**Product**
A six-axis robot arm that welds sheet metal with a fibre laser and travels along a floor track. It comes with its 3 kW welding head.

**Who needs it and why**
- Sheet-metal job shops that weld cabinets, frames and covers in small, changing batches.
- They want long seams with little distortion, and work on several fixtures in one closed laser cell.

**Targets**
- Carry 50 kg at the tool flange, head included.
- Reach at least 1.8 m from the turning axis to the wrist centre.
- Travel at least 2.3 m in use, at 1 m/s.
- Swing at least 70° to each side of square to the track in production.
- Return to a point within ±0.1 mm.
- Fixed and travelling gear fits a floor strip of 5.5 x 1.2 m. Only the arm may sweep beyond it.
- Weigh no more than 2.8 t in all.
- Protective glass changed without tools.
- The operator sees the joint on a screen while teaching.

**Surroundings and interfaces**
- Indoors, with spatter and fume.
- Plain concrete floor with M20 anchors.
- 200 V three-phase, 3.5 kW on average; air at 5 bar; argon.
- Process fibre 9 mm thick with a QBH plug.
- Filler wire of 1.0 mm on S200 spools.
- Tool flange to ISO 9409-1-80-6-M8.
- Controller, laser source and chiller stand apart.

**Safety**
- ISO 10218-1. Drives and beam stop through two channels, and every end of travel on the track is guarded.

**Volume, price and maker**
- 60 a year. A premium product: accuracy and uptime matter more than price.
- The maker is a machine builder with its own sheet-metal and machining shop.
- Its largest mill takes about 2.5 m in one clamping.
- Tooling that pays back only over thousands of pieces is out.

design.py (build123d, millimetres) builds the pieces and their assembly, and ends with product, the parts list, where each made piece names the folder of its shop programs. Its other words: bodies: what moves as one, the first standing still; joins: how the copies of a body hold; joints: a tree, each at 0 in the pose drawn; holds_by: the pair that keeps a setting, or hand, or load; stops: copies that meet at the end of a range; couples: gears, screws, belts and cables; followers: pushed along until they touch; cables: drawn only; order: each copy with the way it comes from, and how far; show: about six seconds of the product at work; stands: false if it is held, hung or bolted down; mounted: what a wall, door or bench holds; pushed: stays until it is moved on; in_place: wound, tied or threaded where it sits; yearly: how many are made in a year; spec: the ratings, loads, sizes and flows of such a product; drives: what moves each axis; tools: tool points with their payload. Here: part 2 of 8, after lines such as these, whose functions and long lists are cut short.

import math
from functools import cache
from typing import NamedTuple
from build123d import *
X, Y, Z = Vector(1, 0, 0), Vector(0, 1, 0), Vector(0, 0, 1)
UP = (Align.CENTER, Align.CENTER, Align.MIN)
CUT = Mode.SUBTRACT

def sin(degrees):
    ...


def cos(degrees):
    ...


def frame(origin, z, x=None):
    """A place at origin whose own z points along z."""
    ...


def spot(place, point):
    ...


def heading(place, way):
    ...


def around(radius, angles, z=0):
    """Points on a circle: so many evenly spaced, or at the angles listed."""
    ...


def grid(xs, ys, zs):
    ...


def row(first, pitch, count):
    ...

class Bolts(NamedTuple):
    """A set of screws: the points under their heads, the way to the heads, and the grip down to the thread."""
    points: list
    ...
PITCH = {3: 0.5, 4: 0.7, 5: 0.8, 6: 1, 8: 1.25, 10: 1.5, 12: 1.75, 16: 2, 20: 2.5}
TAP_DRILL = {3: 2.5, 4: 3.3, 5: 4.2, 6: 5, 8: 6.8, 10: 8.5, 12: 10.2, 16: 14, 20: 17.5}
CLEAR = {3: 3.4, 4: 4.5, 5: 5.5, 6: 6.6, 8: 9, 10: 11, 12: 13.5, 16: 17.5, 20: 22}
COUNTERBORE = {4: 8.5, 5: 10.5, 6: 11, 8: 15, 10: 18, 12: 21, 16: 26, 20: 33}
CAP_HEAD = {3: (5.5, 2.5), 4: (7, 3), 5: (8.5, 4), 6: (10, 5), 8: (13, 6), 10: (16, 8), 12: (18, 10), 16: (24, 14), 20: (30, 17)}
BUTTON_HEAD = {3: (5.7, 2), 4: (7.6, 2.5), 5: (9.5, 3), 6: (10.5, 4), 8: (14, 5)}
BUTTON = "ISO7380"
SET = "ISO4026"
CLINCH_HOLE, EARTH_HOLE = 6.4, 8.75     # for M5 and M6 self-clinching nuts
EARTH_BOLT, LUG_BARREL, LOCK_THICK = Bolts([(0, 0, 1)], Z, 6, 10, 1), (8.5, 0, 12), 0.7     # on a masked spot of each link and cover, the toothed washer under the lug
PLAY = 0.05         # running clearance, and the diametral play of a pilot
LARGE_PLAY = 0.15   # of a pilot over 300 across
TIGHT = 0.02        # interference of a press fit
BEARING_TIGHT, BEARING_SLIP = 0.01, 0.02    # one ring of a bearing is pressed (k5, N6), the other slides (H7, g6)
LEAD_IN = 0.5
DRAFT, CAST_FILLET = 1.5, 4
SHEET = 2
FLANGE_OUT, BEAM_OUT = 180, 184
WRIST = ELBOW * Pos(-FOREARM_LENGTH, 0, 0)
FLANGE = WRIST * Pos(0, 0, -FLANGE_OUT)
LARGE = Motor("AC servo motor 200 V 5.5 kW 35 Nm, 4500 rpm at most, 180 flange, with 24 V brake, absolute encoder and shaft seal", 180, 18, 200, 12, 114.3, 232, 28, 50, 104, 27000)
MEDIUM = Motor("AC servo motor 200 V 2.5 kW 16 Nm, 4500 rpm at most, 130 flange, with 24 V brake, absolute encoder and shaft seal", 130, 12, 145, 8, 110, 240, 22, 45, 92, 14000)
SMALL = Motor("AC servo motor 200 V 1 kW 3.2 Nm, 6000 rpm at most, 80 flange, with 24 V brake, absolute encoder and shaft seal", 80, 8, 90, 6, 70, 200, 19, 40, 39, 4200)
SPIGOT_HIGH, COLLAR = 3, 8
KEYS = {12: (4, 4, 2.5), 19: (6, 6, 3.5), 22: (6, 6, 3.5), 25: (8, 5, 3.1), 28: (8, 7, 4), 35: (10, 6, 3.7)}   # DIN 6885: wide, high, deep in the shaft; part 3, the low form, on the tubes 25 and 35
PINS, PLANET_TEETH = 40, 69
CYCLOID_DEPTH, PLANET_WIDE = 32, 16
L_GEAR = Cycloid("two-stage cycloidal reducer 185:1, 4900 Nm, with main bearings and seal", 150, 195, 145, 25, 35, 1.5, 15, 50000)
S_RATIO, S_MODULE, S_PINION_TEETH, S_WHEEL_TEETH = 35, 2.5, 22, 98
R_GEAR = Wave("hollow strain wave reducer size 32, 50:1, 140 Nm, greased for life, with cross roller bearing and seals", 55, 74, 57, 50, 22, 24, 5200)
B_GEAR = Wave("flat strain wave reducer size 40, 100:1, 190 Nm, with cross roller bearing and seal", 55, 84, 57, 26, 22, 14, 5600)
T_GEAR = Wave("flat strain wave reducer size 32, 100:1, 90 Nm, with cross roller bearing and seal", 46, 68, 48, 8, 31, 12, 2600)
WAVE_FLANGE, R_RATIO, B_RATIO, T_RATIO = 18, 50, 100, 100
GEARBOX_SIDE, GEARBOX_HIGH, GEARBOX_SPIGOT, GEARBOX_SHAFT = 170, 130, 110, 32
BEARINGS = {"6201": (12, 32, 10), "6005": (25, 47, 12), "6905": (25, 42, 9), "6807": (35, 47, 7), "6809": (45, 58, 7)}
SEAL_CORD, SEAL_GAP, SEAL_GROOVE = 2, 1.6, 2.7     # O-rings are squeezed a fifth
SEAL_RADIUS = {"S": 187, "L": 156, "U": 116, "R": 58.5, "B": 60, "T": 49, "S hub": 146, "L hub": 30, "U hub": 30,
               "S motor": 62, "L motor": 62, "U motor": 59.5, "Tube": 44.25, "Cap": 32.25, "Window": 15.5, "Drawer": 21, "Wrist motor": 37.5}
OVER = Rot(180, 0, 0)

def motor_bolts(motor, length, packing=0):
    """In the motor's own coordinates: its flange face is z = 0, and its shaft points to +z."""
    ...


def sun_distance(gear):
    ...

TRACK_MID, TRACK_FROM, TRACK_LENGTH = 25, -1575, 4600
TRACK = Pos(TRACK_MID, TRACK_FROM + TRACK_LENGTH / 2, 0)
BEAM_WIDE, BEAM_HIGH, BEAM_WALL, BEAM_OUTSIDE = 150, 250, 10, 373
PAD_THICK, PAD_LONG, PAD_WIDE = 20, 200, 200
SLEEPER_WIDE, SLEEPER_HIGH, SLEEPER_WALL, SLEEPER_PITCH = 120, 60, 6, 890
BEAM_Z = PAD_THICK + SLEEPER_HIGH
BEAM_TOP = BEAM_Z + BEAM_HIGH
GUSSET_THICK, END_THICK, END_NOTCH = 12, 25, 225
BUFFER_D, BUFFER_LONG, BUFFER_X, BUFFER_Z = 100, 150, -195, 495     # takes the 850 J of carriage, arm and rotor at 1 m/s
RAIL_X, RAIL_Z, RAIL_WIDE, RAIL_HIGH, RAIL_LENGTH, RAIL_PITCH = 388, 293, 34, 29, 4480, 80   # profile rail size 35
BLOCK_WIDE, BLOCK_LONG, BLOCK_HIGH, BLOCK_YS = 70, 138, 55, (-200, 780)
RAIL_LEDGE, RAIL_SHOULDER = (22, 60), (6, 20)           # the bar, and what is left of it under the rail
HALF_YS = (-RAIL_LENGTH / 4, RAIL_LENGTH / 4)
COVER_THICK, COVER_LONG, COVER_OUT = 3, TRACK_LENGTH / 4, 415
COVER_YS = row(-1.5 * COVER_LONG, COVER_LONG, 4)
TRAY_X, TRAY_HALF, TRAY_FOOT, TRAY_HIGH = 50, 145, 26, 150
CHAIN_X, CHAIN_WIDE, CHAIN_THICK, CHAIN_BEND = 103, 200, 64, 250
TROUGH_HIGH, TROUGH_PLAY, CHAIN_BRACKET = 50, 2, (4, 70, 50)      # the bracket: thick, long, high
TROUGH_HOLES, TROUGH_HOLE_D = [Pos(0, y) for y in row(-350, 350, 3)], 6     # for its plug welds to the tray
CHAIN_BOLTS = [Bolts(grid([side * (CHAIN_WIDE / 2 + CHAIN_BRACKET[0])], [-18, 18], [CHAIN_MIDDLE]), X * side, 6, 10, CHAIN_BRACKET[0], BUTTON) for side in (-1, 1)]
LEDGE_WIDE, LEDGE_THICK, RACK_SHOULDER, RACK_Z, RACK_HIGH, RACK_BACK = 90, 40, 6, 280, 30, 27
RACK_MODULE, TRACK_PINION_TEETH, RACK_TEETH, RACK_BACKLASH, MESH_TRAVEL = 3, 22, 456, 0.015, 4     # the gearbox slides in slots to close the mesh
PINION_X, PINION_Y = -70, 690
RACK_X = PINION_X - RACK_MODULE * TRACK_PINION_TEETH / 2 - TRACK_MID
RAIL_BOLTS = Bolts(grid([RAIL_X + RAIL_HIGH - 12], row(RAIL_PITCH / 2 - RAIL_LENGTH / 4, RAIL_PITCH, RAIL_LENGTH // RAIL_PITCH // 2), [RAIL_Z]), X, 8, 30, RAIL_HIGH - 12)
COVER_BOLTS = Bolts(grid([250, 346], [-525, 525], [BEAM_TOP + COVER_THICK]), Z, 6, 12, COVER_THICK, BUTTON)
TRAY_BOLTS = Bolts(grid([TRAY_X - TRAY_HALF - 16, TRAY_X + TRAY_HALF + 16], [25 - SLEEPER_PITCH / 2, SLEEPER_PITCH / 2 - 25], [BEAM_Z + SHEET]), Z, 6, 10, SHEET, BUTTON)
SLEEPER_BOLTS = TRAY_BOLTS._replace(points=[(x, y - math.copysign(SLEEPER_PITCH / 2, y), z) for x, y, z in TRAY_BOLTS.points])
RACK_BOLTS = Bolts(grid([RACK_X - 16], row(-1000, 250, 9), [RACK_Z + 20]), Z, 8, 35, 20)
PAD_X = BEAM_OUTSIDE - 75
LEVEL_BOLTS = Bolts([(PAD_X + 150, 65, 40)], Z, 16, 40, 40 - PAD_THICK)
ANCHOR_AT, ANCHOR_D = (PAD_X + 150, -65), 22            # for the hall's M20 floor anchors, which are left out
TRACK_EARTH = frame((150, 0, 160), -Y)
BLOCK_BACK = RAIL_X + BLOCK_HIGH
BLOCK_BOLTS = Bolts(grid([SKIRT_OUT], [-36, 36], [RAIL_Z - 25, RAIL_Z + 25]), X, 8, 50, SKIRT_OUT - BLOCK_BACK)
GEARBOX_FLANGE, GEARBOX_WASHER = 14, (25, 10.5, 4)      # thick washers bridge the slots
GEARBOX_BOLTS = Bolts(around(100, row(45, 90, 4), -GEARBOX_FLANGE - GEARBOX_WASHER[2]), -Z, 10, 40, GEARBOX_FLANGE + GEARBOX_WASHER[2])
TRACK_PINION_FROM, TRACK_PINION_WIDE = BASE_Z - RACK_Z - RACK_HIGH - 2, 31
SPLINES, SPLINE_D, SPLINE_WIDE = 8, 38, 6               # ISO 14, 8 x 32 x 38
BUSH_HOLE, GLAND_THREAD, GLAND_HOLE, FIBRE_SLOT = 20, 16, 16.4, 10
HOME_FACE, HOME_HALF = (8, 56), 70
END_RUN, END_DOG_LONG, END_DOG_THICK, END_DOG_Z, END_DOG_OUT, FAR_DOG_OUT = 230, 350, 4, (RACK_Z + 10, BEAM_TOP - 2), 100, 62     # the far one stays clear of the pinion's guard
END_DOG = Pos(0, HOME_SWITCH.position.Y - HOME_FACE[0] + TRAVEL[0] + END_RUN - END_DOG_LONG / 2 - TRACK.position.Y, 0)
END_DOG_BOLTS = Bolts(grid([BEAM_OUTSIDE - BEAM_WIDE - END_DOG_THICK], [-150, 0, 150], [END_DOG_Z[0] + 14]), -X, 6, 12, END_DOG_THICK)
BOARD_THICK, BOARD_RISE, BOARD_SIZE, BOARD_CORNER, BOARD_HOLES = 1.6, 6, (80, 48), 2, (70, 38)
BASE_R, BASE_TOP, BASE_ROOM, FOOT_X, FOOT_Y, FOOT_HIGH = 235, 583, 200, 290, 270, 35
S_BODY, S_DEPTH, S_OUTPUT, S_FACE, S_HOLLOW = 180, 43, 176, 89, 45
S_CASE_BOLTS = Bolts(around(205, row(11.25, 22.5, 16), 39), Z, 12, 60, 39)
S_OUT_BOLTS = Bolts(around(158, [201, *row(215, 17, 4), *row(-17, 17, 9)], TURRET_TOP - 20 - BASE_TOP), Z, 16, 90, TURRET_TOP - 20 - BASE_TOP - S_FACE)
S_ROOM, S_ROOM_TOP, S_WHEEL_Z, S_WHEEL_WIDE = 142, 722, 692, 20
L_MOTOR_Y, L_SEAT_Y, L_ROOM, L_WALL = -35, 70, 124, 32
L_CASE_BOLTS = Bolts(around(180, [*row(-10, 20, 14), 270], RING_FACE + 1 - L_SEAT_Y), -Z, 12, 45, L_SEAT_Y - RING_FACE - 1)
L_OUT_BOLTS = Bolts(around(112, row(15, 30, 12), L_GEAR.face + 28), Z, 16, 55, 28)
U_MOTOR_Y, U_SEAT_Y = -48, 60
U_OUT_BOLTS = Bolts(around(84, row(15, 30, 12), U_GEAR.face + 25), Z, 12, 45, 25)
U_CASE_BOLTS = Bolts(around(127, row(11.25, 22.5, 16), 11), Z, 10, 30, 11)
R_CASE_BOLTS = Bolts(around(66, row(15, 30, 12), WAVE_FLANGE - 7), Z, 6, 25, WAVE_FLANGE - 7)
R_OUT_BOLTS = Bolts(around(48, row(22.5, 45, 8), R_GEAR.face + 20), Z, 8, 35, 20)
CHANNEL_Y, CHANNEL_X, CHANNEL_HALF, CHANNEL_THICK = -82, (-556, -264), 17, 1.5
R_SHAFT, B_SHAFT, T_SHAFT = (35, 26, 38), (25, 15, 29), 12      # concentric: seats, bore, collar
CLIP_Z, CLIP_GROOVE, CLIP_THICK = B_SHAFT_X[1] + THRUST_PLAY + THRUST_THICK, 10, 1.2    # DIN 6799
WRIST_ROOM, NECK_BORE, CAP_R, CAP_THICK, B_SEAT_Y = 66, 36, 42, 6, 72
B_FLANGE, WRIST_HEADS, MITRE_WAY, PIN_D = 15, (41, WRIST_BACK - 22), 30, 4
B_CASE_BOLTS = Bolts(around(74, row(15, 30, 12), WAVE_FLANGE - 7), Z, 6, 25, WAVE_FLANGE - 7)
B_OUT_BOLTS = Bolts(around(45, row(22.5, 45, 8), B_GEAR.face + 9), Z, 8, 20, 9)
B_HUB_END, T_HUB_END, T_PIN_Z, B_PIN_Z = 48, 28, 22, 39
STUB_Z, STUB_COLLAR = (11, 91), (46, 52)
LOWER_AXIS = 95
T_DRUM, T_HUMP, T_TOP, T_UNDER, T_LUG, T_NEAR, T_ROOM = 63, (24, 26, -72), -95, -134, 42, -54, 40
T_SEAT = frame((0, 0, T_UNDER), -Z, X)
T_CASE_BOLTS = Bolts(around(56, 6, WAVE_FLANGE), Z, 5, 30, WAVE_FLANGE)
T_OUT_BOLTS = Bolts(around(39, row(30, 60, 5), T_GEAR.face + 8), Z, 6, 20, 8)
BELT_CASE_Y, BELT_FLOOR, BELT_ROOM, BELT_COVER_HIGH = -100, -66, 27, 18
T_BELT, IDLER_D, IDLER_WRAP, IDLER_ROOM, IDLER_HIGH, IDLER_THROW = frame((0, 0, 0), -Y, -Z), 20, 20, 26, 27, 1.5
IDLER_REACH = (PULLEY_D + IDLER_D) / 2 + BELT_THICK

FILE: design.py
IDLER_AT = Vector(LOWER_AXIS / 2, (IDLER_REACH - LOWER_AXIS / 2 * sin(IDLER_WRAP)) / cos(IDLER_WRAP))
IDLER = T_BELT * Pos(IDLER_AT) * Pos(0, 0, -BELT_FLOOR)
IDLER_BOLT = Bolts([(-IDLER_THROW, 0, IDLER_HIGH)], Z, 5, 35, IDLER_HIGH)
BELT_CASE_BOLTS = Bolts(grid([-36], [T_NEAR - 30], [-104, -118]) + grid([36], [T_NEAR - 30], [-104, -118]), -Y, 6, 40, 30)
BELT_COVER_BOLTS = Bolts(grid([-36, 36], [BELT_CASE_Y - 8], [14, -48, -86]), -Y, 5, 20, 8)
T_MARK_X, T_MARK = (3, 15), [(-T_GEAR.flange - 2, -160), (-T_GEAR.flange - 2, -131), (-90, -131)]     # the T axis is zeroed against this tab
T_MARK_BOLT = Bolts([(sum(T_MARK_X) / 2, -83, T_MARK[1][1] - CHANNEL_THICK)], -Z, 4, 8, CHANNEL_THICK, BUTTON)
TOOL_R, TOOL_THICK, TOOL_PILOT, TOOL_PILOT_DEEP = 50, FLANGE_OUT + T_UNDER - T_GEAR.face, 50, 6    # ISO 9409-1-80-6-M8
TOOL_BOLTS = Bolts(around(40, 6, -24), -Z, 8, 35, 24)
TOOL_DOWEL, TOOL_SPIGOT = around(40, [30])[0], (40, 3)  # the dowel goes on into the reducer's output, in place of a sixth screw
TOOL_OUT_BOLTS = T_OUT_BOLTS.at(FLANGE.inverse() * WRIST * T_SEAT)

# ---------------------------------------------------------------- head, from the beam at flange height
SENSOR = "collision sensor, spring-loaded, 160 body"
SENSOR_R, SENSOR_HIGH, PLUNGER_R, PLUNGER_Z, SENSOR_STROKE, ADAPTER_THICK = 82, 62, 52, -72, 5, 14
BLOCK_HALF, BLOCK_Z, BEAM_WAY, HEAD_PILOT = 55, (-160, -90), 40, 50
BRACKET_TOP, BRACKET_HALF, BRACKET_FLANGE = PLUNGER_Z - ADAPTER_THICK, 30, 15
ADAPTER_BOLTS = Bolts(grid([-8, 8], [-42, 42], [BRACKET_TOP]), -Z, 6, 25, ADAPTER_THICK)
BRACKET_TOP_BOLTS = Bolts(grid([-30, 30], [-18, 18], [BRACKET_TOP + 7]), Z, 6, 20, 7)
BRACKET_FRONT_BOLTS = Bolts(grid([BLOCK_HALF + BRACKET_FLANGE], [-43, 43], [-145, -105]), X, 8, 30, BRACKET_FLANGE)
ADAPTER_DOWELS = [Pos(x, 0, BRACKET_TOP) for x in (-20, 20)]    # through the adapter, into plunger and bracket
BRACKET_DOWELS = [frame((BLOCK_HALF, y, -125), X) for y in (-43, 43)]
BARREL_D, BARREL_FLANGE, BARREL_LIP, BARREL_CIRCLE = 64, 88, 8, 38
HEAD_PLATE, LOWER_DECK_Z, UPPER_DECK_Z, TOWER_HIGH, TOWER_SIDE, TOWER_WALL = 10, -15, 196, 102, 100, 4
WEAVE, FOCUS = "hollow-shaft servo motor 24 V 60 W with driver and encoder, 36 bore", "linear servo motor 24 V 10 W in a lens barrel, with driver and encoder, 20 stroke"
FOCUS_STROKE, FOCUS_Z, STAND_OFF = 10, 75, 20           # the focus lies so far under the nozzle
WEAVE_BOLTS = Bolts(around(BARREL_CIRCLE, row(45, 90, 4), BLOCK_Z[1] + BARREL_LIP), Z, 5, 20, BARREL_LIP)
FOCUS_BOLTS = Bolts(around(BARREL_CIRCLE, 4, LOWER_DECK_Z + HEAD_PLATE + BARREL_LIP), Z, 5, 25, BARREL_LIP + HEAD_PLATE)
COLLIMATOR_BOLTS = Bolts(around(BARREL_CIRCLE, row(45, 90, 4), UPPER_DECK_Z + HEAD_PLATE + BARREL_LIP), Z, 5, 25, BARREL_LIP + HEAD_PLATE)
TOWER_Z = UPPER_DECK_Z + HEAD_PLATE
TOWER_BOLTS = Bolts(grid([-39, 39], [-39, 39], [TOWER_Z + TOWER_HIGH + HEAD_PLATE]), Z, 5, 120, TOWER_HIGH + HEAD_PLATE)
HEAD_SWIVEL = Pos(0, 0, TOWER_Z + TOWER_HIGH + HEAD_PLATE) * Rot(0, 0, -90)
SKIN, SKIN_HALF, SKIN_STEP, SKIN_FRONT, SKIN_BACK, SKIN_CORNER = 1.5, 105, 126, (-112, -64), (92, 64), 26
LOWER_SKIN_BOLTS = Bolts(grid([-50, 40], [-SKIN_HALF], [LOWER_DECK_Z + HEAD_PLATE / 2]), -Y, 4, 8, SKIN, BUTTON)
UPPER_SKIN_BOLTS = Bolts(grid([-42, 42], [-SKIN_HALF], [UPPER_DECK_Z + HEAD_PLATE / 2]), -Y, 4, 8, SKIN, BUTTON)
STRIP_THICK, STRIP_HALF, STRIP_LAP = 3, 56, 14      # behind the seam of the two skins
STRIP_BOLTS = Bolts(grid(row(-45, 30, 4), [-SKIN_HALF], [SKIN_STEP + 6]), -Y, 4, 8, SKIN, BUTTON)
HATCH_X, HATCH_Z, HATCH_LAP = (-66, 32), (1, 57), (6, 14)     # over the board's plugs; it laps the skin further at its screws
HATCH_BOLTS = Bolts(grid([-4, 13], [-SKIN_HALF - SKIN], [HATCH_Z[0] + 6]), -Y, 5, 6, 2 * SKIN, BUTTON)
TOWER_PLATE_BOLTS = Bolts(grid([14, 30], [-TOWER_SIDE / 2 - SKIN], row(TOWER_Z + 18, 20, 4)), -Y, 4, 6, SKIN, BUTTON)
DECK_WAYS = [(52, -72), (-76, 0)]
HEAD_BOARD = Pos(-22, -74, LOWER_DECK_Z + HEAD_PLATE + BOARD_RISE)
HOSE_POST, HOSE_POST_SIDE, HOSE_POST_WALL, HOSE_POST_HIGH = (-2, -78), 45, 3, 92
JET_TOP, WINDOW_D, JET_Z, NOZZLE_TIP, NOZZLE_THREAD, NOZZLE_PITCH = -212, 36, -254, -394, 24, 1.5
WINDOW_R, WINDOW_FLANGE, JET_PILOT = 36, 50, 3
FOCAL_POINT = Pos(0, 0, NOZZLE_TIP - STAND_OFF)
# The cover glass slides in from the side with room above it; two knurled screws then draw its drawer up against the housing's flange
DRAWER_TOP, DRAWER_THICK, DRAWER_WIDE, DRAWER_LONG, DRAWER_LIFT = BLOCK_Z[0] - 10, 12, 48, 104, 1.5
DRAWER_BOLTS = Bolts(grid([0], [-45, 45], [DRAWER_TOP - DRAWER_THICK]), -Z, 4, 20, DRAWER_THICK)
WINDOW_BOLTS = Bolts(around(43, row(45, 90, 4), BLOCK_Z[0] - 10), -Z, 5, 20, 10)
JET_BOLTS = Bolts(around(24, row(45, 90, 4), JET_Z + 6), -Z, 4, 45, JET_TOP - JET_Z - 6)
JET_R, JET_FLANGE, JET_LIP, JET_HOLE_Z, GAS_Z = 31, 39, 12, -225, -248.5
# The air leaves a flat slit and crosses a gap that is open to the room on three sides. Under a baffle a second set of vents
# keeps the nozzle's top at the room's pressure, so that the jet draws no shielding gas.
SLIT_WIDE, SLIT_HIGH, PLENUM_X, PLENUM_LONG, PLENUM_DEEP = 20, 0.6, 23, 7, 5
GAP_WIDE, GAP_TOP, BAFFLE_HOLE, BAFFLE_THICK, JET_VENT, VENT_ANGLES = 22, -191, 16, 4, 14, (90, 180, 270)
FITTING = Bolts([(0, 0, 0)], Z, 5, 4, 0)
JET_PORTS = [frame((JET_R, 0, JET_HOLE_Z), X), frame((0, -JET_FLANGE, GAS_Z), -Y)]     # air, shielding gas
# The guide aims the wire at the focus. Its bend is wider than the 80 at which the wire takes a set, and its holder reaches down to the bend
GUIDE_D, GUIDE_WALL, GUIDE_LONG, GUIDE_ANGLE, GUIDE_BEND, GUIDE_TIP, STICK_OUT = 6, 2, 54, 40, 100, 24, 16
GUIDE_SIDE, GUIDE_R = Rot(0, 0, 120), (STICK_OUT + GUIDE_TIP) * sin(GUIDE_ANGLE) + GUIDE_BEND * (1 - cos(GUIDE_ANGLE))
WIRE_GUIDE = FOCAL_POINT * Pos(GUIDE_R, 0, (STICK_OUT + GUIDE_TIP) * cos(GUIDE_ANGLE) + GUIDE_BEND * sin(GUIDE_ANGLE) + GUIDE_LONG)
HOLDER_X, HOLDER_HALF, HOLDER_LIP, HOLDER_END, GUIDE_PORT = (28, 42, 57), 12, 37, -312, Pos(GUIDE_R, 0, JET_Z)
HOLDER_BOLTS = Bolts(grid([33], [-7, 7], [JET_Z - HOLDER_LIP]), -Z, 4, 45, HOLDER_LIP)
GUIDE_SCREWS = Bolts(grid([GUIDE_R + GUIDE_D / 2 + 12], [0], [-276, -302]), X, 5, 12, GUIDE_R + GUIDE_D / 2 + 12 - HOLDER_X[2])     # their tips bear on the guide
MANIFOLD_Z, MANIFOLD_NEAR = (-144, -94), -86
MANIFOLD_BOLTS = Bolts([(176, MANIFOLD_NEAR + 8, z) for z in (-108, -130)], -Y, 6, 60, -MANIFOLD_NEAR - 8 - BRACKET_HALF)
VALVE = Pos(92, -70, MANIFOLD_Z[0])
VALVE_PORTS = [VALVE * Pos(x, 0, MANIFOLD_Z[1] - MANIFOLD_Z[0]) for x in (-7, 7)]
VALVE_BOLTS = Bolts(grid([-22, 22], [0], [-24]), -Z, 4, 35, 24)
# The camera looks past the nozzle's tip at the focus, from beside the cross jet's stream; it is aimed about its upper screw.
CAMERA_SIDE, CAMERA_TILT, CAMERA_FAR, CAMERA_HALF, CAMERA_ARM_THICK, CAMERA_ARM_Z = 155, 32, 300, 22, 5, (BLOCK_Z[0], -120)
CAMERA = FOCAL_POINT * Rot(0, 0, CAMERA_SIDE) * Rot(0, CAMERA_TILT, 0) * Pos(0, 0, CAMERA_FAR)
CAMERA_ARM_BOLTS = Bolts(grid([-38, -14], [BLOCK_HALF + CAMERA_ARM_THICK], [sum(CAMERA_ARM_Z) / 2]), Y, 5, 12, CAMERA_ARM_THICK)
CAMERA_BOLTS = Bolts(grid([0], [-CAMERA_HALF - CAMERA_ARM_THICK], [32, 12]), -Y, 4, 12, CAMERA_ARM_THICK)
WIRE_ARM = [(62, TOWER_Z), (92, TOWER_Z), (112, 320), (112, 385)]
WIRE_ARM_X, WIRE_ARM_THICK = (0, 44), 5
WIRE_ARM_BOLTS = Bolts(grid([10, 34], [72], [TOWER_Z + WIRE_ARM_THICK]), Z, 5, 12, WIRE_ARM_THICK)
WIRE_MOTOR = Pos(22, WIRE_ARM[3][0], 360)
WIRE_MOTOR_BOLTS = Bolts(grid([-12, 12], [-WIRE_ARM_THICK], [0]), -Y, 5, 12, WIRE_ARM_THICK)


# ================================================================ features, used inside a BuildPart
def outline(points):
    """A polygon; a third number rounds that corner."""
    corners, edges = [Vector(*p[:2]) for p in points], []
    ends = []
    for k, (corner, point) in enumerate(zip(corners, points)):
        back, on = ((corners[(k + step) % len(corners)] - corner).normalized() for step in (-1, 1))
        half = back.get_angle(on) / 2
        radius = point[2] if len(point) > 2 and half < 89.99 else 0
        ends.append([corner + way * (radius and radius * cos(half) / sin(half)) for way in (back, on)])
        if radius:
            edges.append(Edge.make_three_point_arc(ends[-1][0], corner + (back + on).normalized() * (radius / sin(half) - radius), ends[-1][1]))
        else:
            edges.append(None)
    sides = [Edge.make_line(one[1], other[0]) for one, other in zip(ends, ends[1:] + ends[:1])]
    return Face(Wire([edge for pair in zip(edges, sides) for edge in pair if edge]))


def rectangle(u0, u1, v0, v1, radius=0):
    return [(u0, v0, radius), (u1, v0, radius), (u1, v1, radius), (u0, v1, radius)]


def centred(long, wide, corner):
    return rectangle(-long / 2, long / 2, -wide / 2, wide / 2, corner)


def hexagon(flats):
    return [p[:2] for p in around(flats / 2 / cos(30), 6)]


def prism(shape, axis, start, end, mode=Mode.ADD, taper=0, at=Location()):
    """Extrudes a polygon or sketch from start to end along x (drawn in y, z), y (x, z) or z (x, y)."""
    plane, way = {"x": (Plane.YZ, X), "y": (Plane.XZ, Y), "z": (Plane.XY, Z)}[axis]
    face = (at * Pos(way * start) * plane.location * (outline(shape) if isinstance(shape, list) else shape)).face()
    way = heading(at, way) * math.copysign(1, end - start)
    extrude(face if face.normal_at().dot(way) > 0 else -face, abs(end - start), dir=way, taper=taper, mode=mode)


def block(x0, x1, y0, y1, z0, z1, mode=Mode.ADD, at=Location()):
    with Locations(at * Pos((x0 + x1) / 2, (y0 + y1) / 2, (z0 + z1) / 2)):
        Box(abs(x1 - x0), abs(y1 - y0), abs(z1 - z0), mode=mode)


def turned(points, at=Location(), mode=Mode.ADD):
    """Revolves an outline of (radius, z) about the z of a place."""
    revolve(at * Plane.XZ.location * outline(points), Axis(at.position, heading(at, Z)), mode=mode)


def rod(d, start, end, *places, mode=Mode.ADD):
    with Locations(*[place * Pos(0, 0, min(start, end)) for place in places or [Location()]]):
        Cylinder(d / 2, abs(end - start), align=UP, mode=mode)


def hole(d, start, end, *places):
    rod(d, start, end, *places, mode=CUT)


def seat_profile(d, mouth, floor):
    return [(d / 2 + LEAD_IN, mouth), (d / 2, mouth + math.copysign(LEAD_IN, floor - mouth)), (d / 2, floor)]


def seat(d, mouth, floor, at=Location()):
    """A fitting bore with its lead-in."""
    turned([(0, mouth), *seat_profile(d, mouth, floor), (0, floor)], at, CUT)


def clearance(bolts, sunk=0):
    """Clearance holes, counterbored so far above the heads' seat."""
    hole(CLEAR[bolts.size], -bolts.grip, 0, *bolts.places())
    if sunk:
        hole(COUNTERBORE[bolts.size], 0, sunk, *bolts.places())


def thread_depth(bolts):
    return math.ceil(bolts.length - bolts.grip + 1.5 * PITCH[bolts.size])


def tapped(bolts, through=0):
    """Tapped holes: through a wall so thick, or blind with the tap drill going on."""
    depth = through or thread_depth(bolts)
    hole(bolts.size, -depth, 0, *bolts.places(bolts.grip))
    if not through:
        hole(TAP_DRILL[bolts.size], -depth - math.ceil(2.5 * PITCH[bolts.size]), -depth, *bolts.places(bolts.grip))


def ported(bolts, deep):
    """Tapped for a plug or fitting, with the tap drill going on as the passage."""
    tapped(bolts)
    hole(TAP_DRILL[bolts.size], -deep, 0, *bolts.places(bolts.grip))


def clinched(bolts):
    hole(CLINCH_HOLE, -bolts.grip, 0, *bolts.places())


def beside(line, distance):
    """The polyline so far to the left of this one."""
    ways = [(Vector(*b) - Vector(*a)).normalized() for a, b in zip(line, line[1:])]
    pairs = zip([ways[0], *ways], [*ways, ways[-1]])
    return [tuple(Vector(*p) + Z.cross(a + b) * (distance / (1 + a.dot(b))))[:2] for p, (a, b) in zip(line, pairs)]


def folded(line, thick, axis, start, end, radius=None):
    """Sheet that lies on the left of a polyline, bent at each of its corners."""
    radius, other = radius or thick, beside(line, thick)
    left = [(Vector(*b) - Vector(*a)).cross(Vector(*c) - Vector(*b)).Z > 0 for a, b, c in zip(line, line[1:], line[2:])]
    one = [line[0], *[(*p, radius + thick * turn) for p, turn in zip(line[1:], left)], line[-1]]
    two = [other[0], *[(*p, radius + thick * (not turn)) for p, turn in zip(other[1:], left)], other[-1]]
    prism(one + two[::-1], axis, start, end)


def hollow_section(wide, high, wall, axis, start, end, centre=(0, 0)):
    u, v = centre
    prism(rectangle(u - wide / 2, u + wide / 2, v - high / 2, v + high / 2, 1.5 * wall), axis, start, end)
    prism(rectangle(u - wide / 2 + wall, u + wide / 2 - wall, v - high / 2 + wall, v + high / 2 - wall, 0.5 * wall), axis, start, end, CUT)


def drafted(shape, axis, parting, *ends, mode=Mode.ADD, at=Location()):
    """A cast prism that narrows away from the parting."""
    for end in ends:
        prism(shape, axis, parting, end, mode, DRAFT, at)


def draft_box(plan, axis, parting):
    """What is trimmed to it draws from the sand both ways."""
    with BuildPart(mode=Mode.PRIVATE) as limits:
        drafted(plan, axis, parting, parting - 200, parting + 200)
    return limits.part


def key_outline(d, start, end, less=0):
    return Pos(0, (start + end) / 2) * Rot(0, 0, 90) * slot(end - start - less, KEYS[d][0] - less)


def slot(length, wide):
    with BuildSketch() as sketch:
        SlotOverall(length, wide)
    return sketch.sketch


def key_seat(d, start, end):
    prism(key_outline(d, start, end, TIGHT), "x", d / 2 - KEYS[d][2], d, CUT)


def key(d, start, end):
    prism(key_outline(d, start, end), "x", d / 2 - KEYS[d][2], d / 2 - KEYS[d][2] + KEYS[d][1])


def keyway_top(d):
    return d / 2 - KEYS[d][2] + KEYS[d][1] + 0.3


def keyway(d, start, end):
    block(0, keyway_top(d), -KEYS[d][0] / 2 - 0.01, KEYS[d][0] / 2 + 0.01, start, end, CUT)


BACKLASH = 0.06     # of a module, off each gear's tooth


def flank(module, teeth, backlash=BACKLASH):
    """One flank of an involute tooth, 20 degrees: (radius, half angle) from root to tip."""
    pitch = module * teeth / 2
    base, root = pitch * cos(20), pitch - 1.25 * module

    def involute(radius):
        angle = math.acos(min(base / radius, 1))
        return math.tan(angle) - angle

    half = (math.pi / 2 - backlash) * module / 2 / pitch + involute(pitch)
    points = [(r, math.degrees(half - involute(r))) for r in (max(base, root), pitch - 0.1 * module, pitch + module)]
    return [(root, points[0][1])] * (base > root + 0.05) + points


def spur_teeth(module, teeth, start, end, backlash=BACKLASH):
    side = flank(module, teeth, backlash)
    edges = []
    for middle in row(0, 360 / teeth, teeth):
        rise = [around(r, [middle - half])[0] for r, half in side]
        fall = [around(r, [middle + half])[0] for r, half in side[::-1]]
        edges += [Edge.make_three_point_arc(*rise[-3:]), Edge.make_line(rise[-1], fall[0]), Edge.make_three_point_arc(*fall[:3])]
        edges.append(Edge.make_line(fall[-1], around(side[0][0], [middle + 360 / teeth - side[0][1]])[0]))
        if len(side) > 3:
            edges += [Edge.make_line(*rise[:2]), Edge.make_line(*fall[-2:])]
    prism(Face(Wire(edges)), "z", start, end)


def mitre_teeth(module, teeth, face):
    """Straight mitre teeth whose cone's apex is the origin."""
    lean, radius = cos(45), module * teeth / 2
    side = flank(module, teeth / lean)
    corners = [around(r * lean / (2 * radius - r * lean), [middle + half / lean], 1)[0] for middle in row(0, 360 / teeth, teeth) for r, half in [(r, -h) for r, h in side] + side[::-1]]
    add(Solid.make_loft([Wire.make_polygon([Vector(c) * z for c in corners]) for z in (0.5 * radius, 1.25 * radius)], ruled=True))
    toe, tip, root = 1 - face * lean / radius, 1.2 * module * lean, 2 * module * lean
    turned([(0, (radius + root) * toe), ((radius - root) * toe, (radius + root) * toe), ((radius + tip) * toe, (radius - tip) * toe), (radius + tip, radius - tip), (radius - root, radius + root), (0, radius + root)], mode=Mode.INTERSECT)
    return radius + root


def meshed(angle, teeth, toward, other_teeth):
    """The angle of a gear that meshes, in that direction, with one standing at this angle."""
    return toward + 180 + (180 - (angle - toward) * teeth) / other_teeth


def spline_outline(grown=0):
    """Straight-sided splines, from inside their minor diameter."""
    root, tip, half = GEARBOX_SHAFT / 2 - 2, SPLINE_D / 2 + grown, SPLINE_WIDE / 2
    return [tuple(spot(Rot(0, 0, a), p))[:2] for a in row(0, 360 / SPLINES, SPLINES) for p in ((root, -half), (tip, -half), (tip, half), (root, half))]


def swollen(points, by=PLAY):
    """The room for a turned part whose outline runs from the axis round to the axis."""
    return [(r * (r > 1e-6), z) for r, z in beside([p[:2] for p in points], -by)]


# ================================================================ standard parts
@cache
def make_screw(kind, size, length):
    head, socket = (BUTTON_HEAD if kind == BUTTON else CAP_HEAD)[size] if kind != SET else (0, size / 2)
    shank = [(0, -length), (size / 2 - 0.4, -length), (size / 2, 0.4 - length), (size / 2, 0)]
    high = {"ISO4762": size, BUTTON: 0.55 * size, SET: 0}[kind]
    crown = {"ISO4762": [(head / 2, 0), (head / 2, 0.9 * high), (head / 2 - 0.1 * high, high)], BUTTON: [(head / 2, 0), (head / 2, 0.15 * high), (0.43 * head, 0.5 * high), (0.7 * socket, high)], SET: []}[kind]
    with BuildPart() as part:
        turned([*shank, *crown, (0, high)])
        prism(hexagon(socket), "z", high, high - (0.4 if kind != "ISO4762" else 0.55) * size, CUT)
    return part.part


@cache
def make_ring(outside, bore, high):
    """A washer, spacer or bush."""
    with BuildPart() as part:
        rod(outside, 0, high)
        hole(bore, 0, high)
    return part.part


@cache
def make_grommet():
    neck = BUSH_HOLE / 2
    with BuildPart() as part:
        turned([(neck - 3, -SHEET - 4), (neck - 1, -SHEET - 4), (neck + 0.7, -SHEET), (neck, -SHEET), (neck, 0), (neck + 3, 0), (neck + 3, 2), (4.5, 2), (4.5, 0), (neck - 3, 0)])
    return part.part


@cache
def make_gland():
    with BuildPart() as part:
        turned([(0, -8), (GLAND_THREAD / 2, -8), (GLAND_THREAD / 2, 0), (7.6, 0), (7.6, 5.5), (10.6, 5.5), (10.6, 19), (10, 20), (7.6, 25), (0, 25)])
        prism(hexagon(19), "z", 0, 3.5)
        hole(10, -8, 25)
    return part.part


@cache
def make_nut(size, flats, high):
    with BuildPart() as part:
        prism(hexagon(flats), "z", 0, high)
        hole(size, 0, high)
    return part.part


@cache
def make_e_clip():
    with BuildPart() as part:
        add(make_ring(2 * CLIP_GROOVE, CLIP_GROOVE, CLIP_THICK))
        block(-CLIP_GROOVE, 0, -0.43 * CLIP_GROOVE, 0.43 * CLIP_GROOVE, 0, CLIP_THICK, CUT)
    return part.part


@cache
def make_earth_lug():
    with BuildPart() as part:
        rod(11, 0, EARTH_BOLT.grip)
        block(0, LUG_BARREL[0], -2.5, 2.5, 0, EARTH_BOLT.grip)
        rod(4.8, 0, LUG_BARREL[2], Pos(LUG_BARREL[0], 0))
        clearance(EARTH_BOLT)
    return part.part


@cache
def make_fitting():
    with BuildPart() as part:
        rod(FITTING.size, -FITTING.length, 0)
        prism(hexagon(10), "z", 0, 7)
        rod(10, 7, 18)
        hole(2.8, -FITTING.length, 5)
        hole(6, 5, 18)
    return part.part


@cache
def make_clinch_nut():
    with BuildPart() as part:
        turned([(2.5, -0.9), (CLINCH_HOLE / 2, -0.9), (CLINCH_HOLE / 2, 0), (4.35, 0), (4.35, 2), (2.5, 2)])
    return part.part


@cache
def make_earth_nut():
    with BuildPart() as part:
        turned([(3, -0.9), (EARTH_HOLE / 2, -0.9), (EARTH_HOLE / 2, 0), (5.5, 0), (5.5, 4), (3, 4)])
    return part.part


@cache
def make_pin(d, length):
    with BuildPart() as part:
        turned([(0, 0), (d / 2 - 0.4, 0), (d / 2, 0.4), (d / 2, length - 0.4), (d / 2 - 0.4, length), (0, length)])
    return part.part


@cache
def make_key(d, length):
    with BuildPart() as part:
        key(d, 0, length)
    return part.part


@cache
def make_o_ring(name):
    with BuildPart() as part:
        Torus(SEAL_RADIUS[name], SEAL_CORD / 2)
    return part.part


def seal_groove(name, at=Location()):
    """In a face."""
    turned(rectangle(SEAL_RADIUS[name] - SEAL_GROOVE / 2, SEAL_RADIUS[name] + SEAL_GROOVE / 2, 0, SEAL_GAP), at, CUT)


def piston_groove(bore, start):
    """Round a spigot that goes into this bore."""
    turned(rectangle(bore / 2 - SEAL_GAP, bore / 2, start, start + SEAL_GROOVE), mode=CUT)


@cache
def make_bearing_ring(number, inner):
    bore, outside, wide = BEARINGS[number]
    race, ball = bore / 2 + 0.16 * (outside - bore), 0.09 * (outside - bore)
    gap = 0 if inner else PLAY
    track = [(race + gap, 0), (race + gap, wide / 2 - ball - gap), (race + ball + gap, wide / 2), (race + gap, wide / 2 + ball + gap), (race + gap, wide)]
    with BuildPart() as part:
        turned([*track, *[((bore if inner else outside) / 2, z) for z in (wide, 0)]])
    return part.part


# ================================================================ bought motors and reducers
def rotor_outline(motor):
    """Encoder disc, brake disc, magnets and shaft."""
    journal, long, wide = motor.shaft / 2 + 3.5, motor.length, motor.flange
    steps = [(0.22 * wide, -0.95, -0.93), (5, -0.93, -0.76), (0.32 * wide, -0.76, -0.73), (journal, -0.73, -0.58), (0.26 * wide, -0.58, -0.14)]
    inside = [(round(r), round(long * z)) for r, start, end in steps for z in (start, end)]
    return [(0, inside[0][1]), *inside, (journal, inside[-1][1]), (journal, COLLAR), (motor.shaft / 2, COLLAR), (motor.shaft / 2, motor.reach - LEAD_IN), (motor.shaft / 2 - LEAD_IN, motor.reach), (0, motor.reach)]


def end_bolt(size, length, seat_z, shaft_end):
    return Bolts([(0, 0, seat_z)], Z, size, length, seat_z - shaft_end)


def shaft_thread(motor):
    return end_bolt(8 if motor is LARGE else 6, 16, motor.reach, motor.reach)


@cache
def make_stator(motor):
    half, corner, long = motor.flange / 2, motor.circle / 2 - CAP_HEAD[motor.screw][0] / 2 - 2, motor.length
    flat = corner / cos(45) - half
    body = [(u, v, 4) for u, v in ((half, -flat), (half, flat), (flat, half), (-flat, half), (-half, flat), (-half, -flat), (-flat, -half), (flat, -half))]
    with BuildPart() as part:
        prism(rectangle(-half, half, -half, half, 0.11 * motor.flange), "z", 0, -motor.plate)
        rod(motor.spigot - PLAY, 0, SPIGOT_HIGH)
        prism(body, "z", -motor.plate, -0.62 * long)
        turned([(0, -0.62 * long), (0.9 * half, -0.62 * long), (0.9 * half, -0.8 * long, 4), (0.72 * half, -0.8 * long), (0.7 * half, -long, 6), (0, -long)])   # brake, encoder
        rod(0.24 * motor.flange, 0, motor.plug, frame((0, 0, -0.71 * long), -Y))    # power and brake socket
        rod(0.17 * motor.flange, 0, 0.85 * motor.plug, frame((0, 0, -0.9 * long), -Y))    # encoder socket
        if motor is MEDIUM:
            for angle in row(0, 90, 4):
                for y in row(-18, 6, 7):    # cooling ribs
                    block(half - 1.5, half, y - 1.5, y + 1.5, -0.62 * long, -0.44 * long, CUT, Rot(0, 0, angle))
                turned(rectangle(3, 4, -long, 3 - long), Rot(0, 0, angle + 45) * Pos(0.52 * half, 0), CUT)    # the heads of the encoder cap's screws
        turned(swollen(rotor_outline(motor)), mode=CUT)
        clearance(motor_bolts(motor, 0))
        seal_groove({LARGE: "L motor", MEDIUM: "U motor", SMALL: "Wrist motor"}[motor], OVER)
    return part.part


@cache
def make_rotor(motor):
    with BuildPart() as part:
        turned(rotor_outline(motor))
        key(motor.shaft, COLLAR + 3, motor.reach - 3)
        tapped(shaft_thread(motor))
    return part.part


def carrier_outline(inside, depth, flange, output, face):
    """A cycloidal reducer's output member, with the rib of its main bearing."""
    return [(0, -depth), (inside, -depth), (inside, 2), (inside + 3, 2), (inside + 3, 10), (inside, 10), (inside, flange + 1), (output, flange + 1), (output, face - LEAD_IN), (output - LEAD_IN, face), (0, face)]


def cycloid_carrier(gear):
    return carrier_outline(gear.body - 14, CYCLOID_DEPTH, gear.thick, gear.output - PLAY / 2, gear.face)


CRANK = [(0, -CYCLOID_DEPTH - 1), (12, -CYCLOID_DEPTH - 1), (12, -20), (17, -20), (17, 6), (12, 6), (12, 18), (0, 18)]
PLANET_Z = -CYCLOID_DEPTH - 1 - PLANET_WIDE


def cranks(gear):
    return [Rot(0, 0, a) * Pos(sun_distance(gear), 0, 0) for a in row(0, 120, 3)]


@cache
def make_cycloid_case(gear):
    with BuildPart() as part:
        rod(2 * gear.body - PLAY, -CYCLOID_DEPTH, 0)
        rod(2 * gear.flange, 0, gear.thick)
        turned(swollen(cycloid_carrier(gear)), mode=CUT)
        seal_groove("L" if gear is L_GEAR else "U")
        tapped(L_CASE_BOLTS, gear.thick) if gear is L_GEAR else clearance(U_CASE_BOLTS, gear.thick)
    return part.part


@cache
def make_cycloid_carrier(gear):
    with BuildPart() as part:
        turned(cycloid_carrier(gear))
        hole(36, -CYCLOID_DEPTH, gear.face)
        for place in cranks(gear):
            turned(swollen(CRANK), place, CUT)
        seal_groove("L hub" if gear is L_GEAR else "U hub", Pos(0, 0, gear.face) * OVER)
        tapped(L_OUT_BOLTS if gear is L_GEAR else U_OUT_BOLTS)
    return part.part


@cache
def make_planet(gear):
    with BuildPart() as part:
        spur_teeth(gear.module, PLANET_TEETH, PLANET_Z, PLANET_Z + PLANET_WIDE)
        turned(rectangle(16, 24, PLANET_Z, PLANET_Z + 3), mode=CUT)
        turned(CRANK)
    return part.part


L_SUN_END, U_SUN_END = (seat_y - motor_y + PLANET_Z + PLANET_WIDE for seat_y, motor_y in ((L_SEAT_Y, L_MOTOR_Y), (U_SEAT_Y, U_MOTOR_Y)))
L_SUN_BOLT, U_SUN_BOLT = end_bolt(8, 35, L_SUN_END, LARGE.reach), end_bolt(6, 45, U_SUN_END, MEDIUM.reach)


@cache
def make_sun(gear):
    """The reducer's input gear, bored for the motor's shaft; in the motor's coordinates."""
    motor, bolt = (LARGE, L_SUN_BOLT) if gear is L_GEAR else (MEDIUM, U_SUN_BOLT)
    end = bolt.points[0][2]
    with BuildPart() as part:
        rod(motor.shaft + 16, COLLAR, end - PLANET_WIDE - 2)
        spur_teeth(gear.module, gear.sun, end - PLANET_WIDE - 2, end)
        hole(motor.shaft + TIGHT, COLLAR, min(motor.reach + 0.5, end - PLANET_WIDE - 3))
        keyway(motor.shaft, COLLAR, motor.reach - 2.5)
        clearance(bolt)
    return part.part


S_CARRIER = carrier_outline(S_BODY - 10, S_DEPTH, S_FACE - 7, S_OUTPUT - LARGE_PLAY / 2, S_FACE)
S_SLEEVE = [(0, 10), (56, 10), (56, 30), (60, 30), (60, 40), (56, 40), (56, S_WHEEL_Z - BASE_TOP), (0, S_WHEEL_Z - BASE_TOP)]


@cache
def make_s_case():
    with BuildPart() as part:
        turned([(0, -S_DEPTH), (S_BODY - LARGE_PLAY / 2, -S_DEPTH), (S_BODY - LARGE_PLAY / 2, 0), (232, 0), (234, 2), (234, 14, 6), (222, 30), (222, 46), (214, 48), (213, S_FACE - 7, 4), (0, S_FACE - 7)])
        turned(swollen(S_CARRIER), mode=CUT)
        seal_groove("S")
        clearance(S_CASE_BOLTS)
        for angle in row(11.25, 22.5, 16):
            prism(Pos(222, 0) * slot(60, 26), "z", S_CASE_BOLTS.grip, S_FACE, CUT, at=Rot(0, 0, angle))
    return part.part

@cache
def make_s_carrier():
    with BuildPart() as part:
        turned(S_CARRIER)
        hole(2 * S_HOLLOW, -S_DEPTH, S_FACE)
        turned(swollen(S_SLEEVE), mode=CUT)
        seal_groove("S hub", Pos(0, 0, S_FACE) * OVER)
        tapped(S_OUT_BOLTS)
    return part.part


@cache
def make_s_wheel():
    with BuildPart() as part:
        spur_teeth(S_MODULE, S_WHEEL_TEETH, S_WHEEL_Z - BASE_TOP, S_WHEEL_Z - BASE_TOP + S_WHEEL_WIDE)
        turned(S_SLEEVE)
        hole(2 * S_HOLLOW, 0, S_ROOM_TOP - BASE_TOP)
    return part.part


def wave_output(gear):
    """The flexspline's cup, and the cross roller bearing's inner ring."""
    cup, ring = gear.body - 7, gear.output - PLAY / 2
    return [(0, -gear.depth), (cup, -gear.depth), (cup, 3), (ring, 3), (ring, 5), (ring + 1.5, 5), (ring + 1.5, 10), (ring, 10), (ring, gear.face - LEAD_IN), (ring - LEAD_IN, gear.face), (0, gear.face)]


def wave_hub(gear):
    """The wave generator's hub, with the cam that runs in the flexspline."""
    start = -gear.depth - (12 if gear is R_GEAR else 0)
    return [(0, start), (gear.hub, start), (gear.hub, -4), (gear.hub + 9, -4), (gear.hub + 9, 2), (gear.hub, 2), (gear.hub, 14), (0, 14)]


@cache
def make_wave_case(gear):
    with BuildPart() as part:
        rod(2 * gear.body - PLAY, -gear.depth, 0)
        turned([(0, 0), (gear.flange - 1, 0), (gear.flange, 1), (gear.flange, WAVE_FLANGE, 2), (0, WAVE_FLANGE)])
        turned(swollen(wave_output(gear)), mode=CUT)
        seal_groove({R_GEAR: "R", B_GEAR: "B", T_GEAR: "T"}[gear])
        clearance({R_GEAR: R_CASE_BOLTS, B_GEAR: B_CASE_BOLTS, T_GEAR: T_CASE_BOLTS}[gear], 7)
    return part.part


@cache
def make_wave_output(gear):
    with BuildPart() as part:
        turned(wave_output(gear))
        turned(swollen(wave_hub(gear)), mode=CUT)
        tapped({R_GEAR: R_OUT_BOLTS, B_GEAR: B_OUT_BOLTS, T_GEAR: T_OUT_BOLTS}[gear])
        if gear is R_GEAR:
            hole(30, 0, gear.face)
        if gear is T_GEAR:
            seat(TOOL_SPIGOT[0], gear.face, gear.face - TOOL_SPIGOT[1] - 1)
            hole(8 + TIGHT, gear.face - 9, gear.face, Pos(TOOL_DOWEL[0], -TOOL_DOWEL[1]))
    return part.part


@cache
def make_wave_input(gear):
    with BuildPart() as part:
        turned(wave_hub(gear))
        if gear is R_GEAR:
            hole(28, -70, 20)
            seat(R_SHAFT[0] + BEARING_SLIP, -gear.depth - 12, -31)
            keyway(R_SHAFT[0], -70, -31)
        else:
            apex, d, tip, pin = (-B_SEAT_Y, 15, 24, B_PIN_Z) if gear is B_GEAR else (LOWER_AXIS + T_UNDER, T_SHAFT, STUB_Z[0], T_PIN_Z)
            rod(d, apex + tip, -gear.depth)
            hole(PIN_D, -d, d, frame((0, 0, apex + pin), X))
    return part.part


GEARBOX_OUT = [(0, -50), (45, -50), (45, -20), (22, -20), (22, TRACK_PINION_FROM), (GEARBOX_SHAFT / 2, TRACK_PINION_FROM), (GEARBOX_SHAFT / 2, TRACK_PINION_FROM + TRACK_PINION_WIDE - 1), (0, TRACK_PINION_FROM + TRACK_PINION_WIDE - 1)]
GEARBOX_IN = [(0, COLLAR + 1 - GEARBOX_HIGH), (20, COLLAR + 1 - GEARBOX_HIGH), (20, -75), (26, -75), (26, -65), (10, -65), (10, -30), (0, -30)]
WASHER_THICK = 4
TRACK_PINION_BOLT = end_bolt(10, 25, TRACK_PINION_FROM + TRACK_PINION_WIDE + WASHER_THICK, GEARBOX_OUT[-1][1])
TRACK_MOTOR_BOLTS = motor_bolts(MEDIUM, 25)


@cache
def make_gearbox_case():
    half, back = GEARBOX_SIDE / 2, MEDIUM.flange / 2
    with BuildPart() as part:
        prism(rectangle(-half, half, -half, half, 10), "z", 0, -GEARBOX_FLANGE)
        rod(GEARBOX_SPIGOT, 0, 60)
        rod(MEDIUM.flange + 6, -GEARBOX_HIGH + 22, -GEARBOX_FLANGE)
        prism(rectangle(-back, back, -back, back, 18), "z", -GEARBOX_HIGH, -GEARBOX_HIGH + 22)
        hole(MEDIUM.spigot, -GEARBOX_HIGH, -GEARBOX_HIGH + SPIGOT_HIGH + 1)
        hole(36, -GEARBOX_HIGH, -GEARBOX_HIGH + COLLAR + 1)
        turned(swollen(GEARBOX_OUT), mode=CUT)
        turned(swollen(GEARBOX_IN), mode=CUT)
        for place in GEARBOX_BOLTS.places():
            prism(slot(CLEAR[GEARBOX_BOLTS.size] + MESH_TRAVEL, CLEAR[GEARBOX_BOLTS.size]), "z", -GEARBOX_BOLTS.grip, 0, CUT, at=place)
        tapped(TRACK_MOTOR_BOLTS.at(Pos(0, 0, -GEARBOX_HIGH)))
    return part.part


@cache
def make_gearbox_output():
    with BuildPart() as part:
        turned(GEARBOX_OUT)
        turned(swollen(GEARBOX_IN), mode=CUT)
        prism(spline_outline(-0.5), "z", TRACK_PINION_FROM, GEARBOX_OUT[-1][1])
        tapped(TRACK_PINION_BOLT)
    return part.part


@cache
def make_gearbox_input():
    with BuildPart() as part:
        turned(GEARBOX_IN)
        hole(MEDIUM.shaft + TIGHT, -GEARBOX_HIGH, -GEARBOX_HIGH + MEDIUM.reach + 1)
        keyway(MEDIUM.shaft, -GEARBOX_HIGH, -GEARBOX_HIGH + MEDIUM.reach)
    return part.part


# ================================================================ track
def along_track(bolts, ys):
    return bolts.at(*[Pos(0, y, 0) for y in ys])


BEAM_MID = (BEAM_OUTSIDE - BEAM_WIDE / 2, BEAM_Z + BEAM_HIGH / 2)
BUFFER_THREAD = Bolts([(0, 0, 0)], Z, 12, 22, 0)
BUFFER_STUD = BUFFER_THREAD.at(frame((BUFFER_X, 0, BUFFER_Z), -Y))
TAP_WAYS = along_track(RAIL_BOLTS, HALF_YS).places(RAIL_BOLTS.grip + RAIL_X - BEAM_OUTSIDE)     # room for the tap behind the rail's ledge


@cache
def make_beam():
    with BuildPart() as part:
        hollow_section(BEAM_WIDE, BEAM_HIGH, BEAM_WALL, "y", -TRACK_LENGTH / 2, TRACK_LENGTH / 2, BEAM_MID)
        hole(CLEAR[RAIL_BOLTS.size], -BEAM_WALL, 0, *TAP_WAYS)
        tapped(along_track(COVER_BOLTS, COVER_YS), BEAM_WALL)
        tapped(END_DOG_BOLTS.at(END_DOG), BEAM_WALL)
    return part.part


@cache
def make_sleeper():
    with BuildPart() as part:
        hollow_section(SLEEPER_WIDE, SLEEPER_HIGH, SLEEPER_WALL, "x", -BEAM_OUTSIDE, BEAM_OUTSIDE, (0, PAD_THICK + SLEEPER_HIGH / 2))
        tapped(SLEEPER_BOLTS, SLEEPER_WALL)
    return part.part


@cache
def make_floor_pad():
    with BuildPart() as part:
        prism(rectangle(PAD_X, PAD_X + PAD_LONG, -PAD_WIDE / 2, PAD_WIDE / 2, 12), "z", 0, PAD_THICK)
        tapped(LEVEL_BOLTS, PAD_THICK)
        hole(ANCHOR_D, 0, PAD_THICK, Pos(*ANCHOR_AT))
    return part.part


@cache
def make_gusset():
    with BuildPart() as part:
        prism([(BEAM_OUTSIDE, PAD_THICK), (BEAM_OUTSIDE + 85, PAD_THICK), (BEAM_OUTSIDE + 85, 40), (BEAM_OUTSIDE + 18, 205), (BEAM_OUTSIDE, 205)], "y", -GUSSET_THICK / 2, GUSSET_THICK / 2)
    return part.part


@cache
def make_track_end():
    """Its tower carries the buffer; the drag chain passes over its notch."""
    inside, top = BEAM_OUTSIDE - BEAM_WIDE, BUFFER_Z + BUFFER_D / 2 + 5
    with BuildPart() as part:
        prism([(-BEAM_OUTSIDE, BEAM_Z), (BEAM_OUTSIDE, BEAM_Z), (BEAM_OUTSIDE, BEAM_TOP, 10), (inside, BEAM_TOP, 10), (inside - 10, END_NOTCH, 15), (-45, END_NOTCH, 20),
               (BUFFER_X + 55, top, 30), (BUFFER_X - 55, top, 30), (-BEAM_OUTSIDE, BEAM_TOP, 30)], "y", 0, END_THICK)
        tapped(BUFFER_STUD, END_THICK)
        tapped(EARTH_BOLT.at(TRACK_EARTH))
    return part.part


RAIL_LEDGE_Z = RAIL_Z - RAIL_WIDE / 2 - RAIL_SHOULDER[1]


@cache
def make_rail_ledge():
    half = RAIL_LENGTH / 4
    with BuildPart() as part:
        block(BEAM_OUTSIDE, RAIL_X, -half, half, RAIL_LEDGE_Z, RAIL_LEDGE_Z + RAIL_LEDGE[1])
        block(RAIL_X, RAIL_X + RAIL_SHOULDER[0], -half, half, RAIL_LEDGE_Z, RAIL_LEDGE_Z + RAIL_SHOULDER[1])
        tapped(RAIL_BOLTS, RAIL_X - BEAM_OUTSIDE)
    return part.part


def end_dog(reach, lead=0):
    inside, (low, top) = BEAM_OUTSIDE - BEAM_WIDE, END_DOG_Z
    with BuildPart() as part:
        folded([(inside, low), (inside, top), (inside - reach, top)], END_DOG_THICK, "y", -END_DOG_LONG / 2, END_DOG_LONG / 2 + lead)
        for place in END_DOG_BOLTS.places():    # slots, to set the switch's gap
            prism(Rot(0, 0, 90) * slot(CLEAR[END_DOG_BOLTS.size] + 6, CLEAR[END_DOG_BOLTS.size]), "z", -END_DOG_THICK, 0, CUT, at=place)
    return part.part


@cache
def make_end_dog():
    return end_dog(END_DOG_OUT)


@cache
def make_far_dog():
    """Longer by as much as its switch hangs back."""
    return end_dog(FAR_DOG_OUT, HOME_FACE[1])


@cache
def make_buffer():
    with BuildPart() as part:
        turned([(0, -BUFFER_STUD.length), (BUFFER_STUD.size / 2, -BUFFER_STUD.length), (BUFFER_STUD.size / 2, 0), (BUFFER_D / 2, 0), (BUFFER_D / 2, BUFFER_LONG, 12), (0, BUFFER_LONG)])
    return part.part


@cache
def make_rack_ledge():
    inside, half, top = BEAM_WIDE - BEAM_OUTSIDE, RAIL_LENGTH / 4, RACK_Z + RACK_SHOULDER
    with BuildPart() as part:
        block(inside, inside + LEDGE_WIDE, -half, half, top - LEDGE_THICK, top)
        block(RACK_X - RACK_BACK, inside + LEDGE_WIDE, -half, half, RACK_Z, top, CUT)
        tapped(RACK_BOLTS)
    return part.part


@cache
def make_rack():
    pitch, mesh = math.pi * RACK_MODULE, PINION_Y - TRACK.position.Y
    half, slope = pitch / 4 + RACK_BACKLASH * RACK_MODULE / 2, sin(20) / cos(20)
    gaps = row(mesh - pitch * round(mesh / pitch + RACK_TEETH / 2), pitch, RACK_TEETH)
    steps = [(1, -1), (-1.25, -1), (-1.25, 1), (1, 1)]
    teeth = [(RACK_X + deep * RACK_MODULE, y + side * (half + deep * RACK_MODULE * slope)) for y in gaps for deep, side in steps][2:-2]
    with BuildPart() as part:
        prism([(RACK_X - RACK_BACK, teeth[0][1]), *teeth, (RACK_X - RACK_BACK, teeth[-1][1])], "z", RACK_Z, RACK_Z + RACK_HIGH)
        clearance(along_track(RACK_BOLTS, HALF_YS), RACK_HIGH)
    return part.part


def rail_section(grown):
    half = [(0, RAIL_WIDE / 2), (7, RAIL_WIDE / 2), (11, 12), (17, 12), (21, RAIL_WIDE / 2), (26, RAIL_WIDE / 2), (RAIL_HIGH, 14)]
    line = beside(half + [(u, -v) for u, v in half[::-1]], grown)
    return [(RAIL_X + u, RAIL_Z + v) for u, v in line]


@cache
def make_rail():
    with BuildPart() as part:
        prism(rail_section(0), "y", -RAIL_LENGTH / 2, RAIL_LENGTH / 2)
        clearance(along_track(RAIL_BOLTS, HALF_YS), RAIL_HIGH)
    return part.part


@cache
def make_guide_block():
    with BuildPart() as part:
        block(RAIL_X + 7.5, BLOCK_BACK, -BLOCK_LONG / 2, BLOCK_LONG / 2, RAIL_Z - BLOCK_WIDE / 2, RAIL_Z + BLOCK_WIDE / 2)
        prism(rail_section(PLAY), "y", -BLOCK_LONG, BLOCK_LONG, CUT)
        tapped(BLOCK_BOLTS)
    return part.part


@cache
def make_beam_cover():
    with BuildPart() as part:
        prism(rectangle(BEAM_OUTSIDE - BEAM_WIDE, COVER_OUT, 1 - COVER_LONG / 2, COVER_LONG / 2 - 1, 3), "z", BEAM_TOP, BEAM_TOP + COVER_THICK)
        clearance(COVER_BOLTS)
    return part.part


@cache
def make_chain_tray():
    left, right, top = TRAY_X - TRAY_HALF, TRAY_X + TRAY_HALF, BEAM_Z + TRAY_HIGH
    with BuildPart() as part:
        folded([(left - TRAY_FOOT, BEAM_Z), (left, BEAM_Z), (left, top), (right, top), (right, BEAM_Z), (right + TRAY_FOOT, BEAM_Z)], SHEET, "y", 1 - SLEEPER_PITCH / 2, SLEEPER_PITCH / 2 - 1)
        clearance(TRAY_BOLTS)
    return part.part


def chain_channel(thick, long, high, play=0):
    half = CHAIN_WIDE / 2 + play + thick
    folded([(-half, high), (-half, 0), (half, 0), (half, high)], thick, "y", -long / 2, long / 2)


@cache
def make_chain_trough():
    with BuildPart() as part:
        chain_channel(SHEET, SLEEPER_PITCH - 2, TROUGH_HIGH, TROUGH_PLAY)
        hole(TROUGH_HOLE_D, 0, SHEET, *TROUGH_HOLES)
    return part.part


@cache
def make_chain_bracket():
    with BuildPart() as part:
        chain_channel(*CHAIN_BRACKET)
        for bolts in CHAIN_BOLTS:
            clearance(bolts)
    return part.part
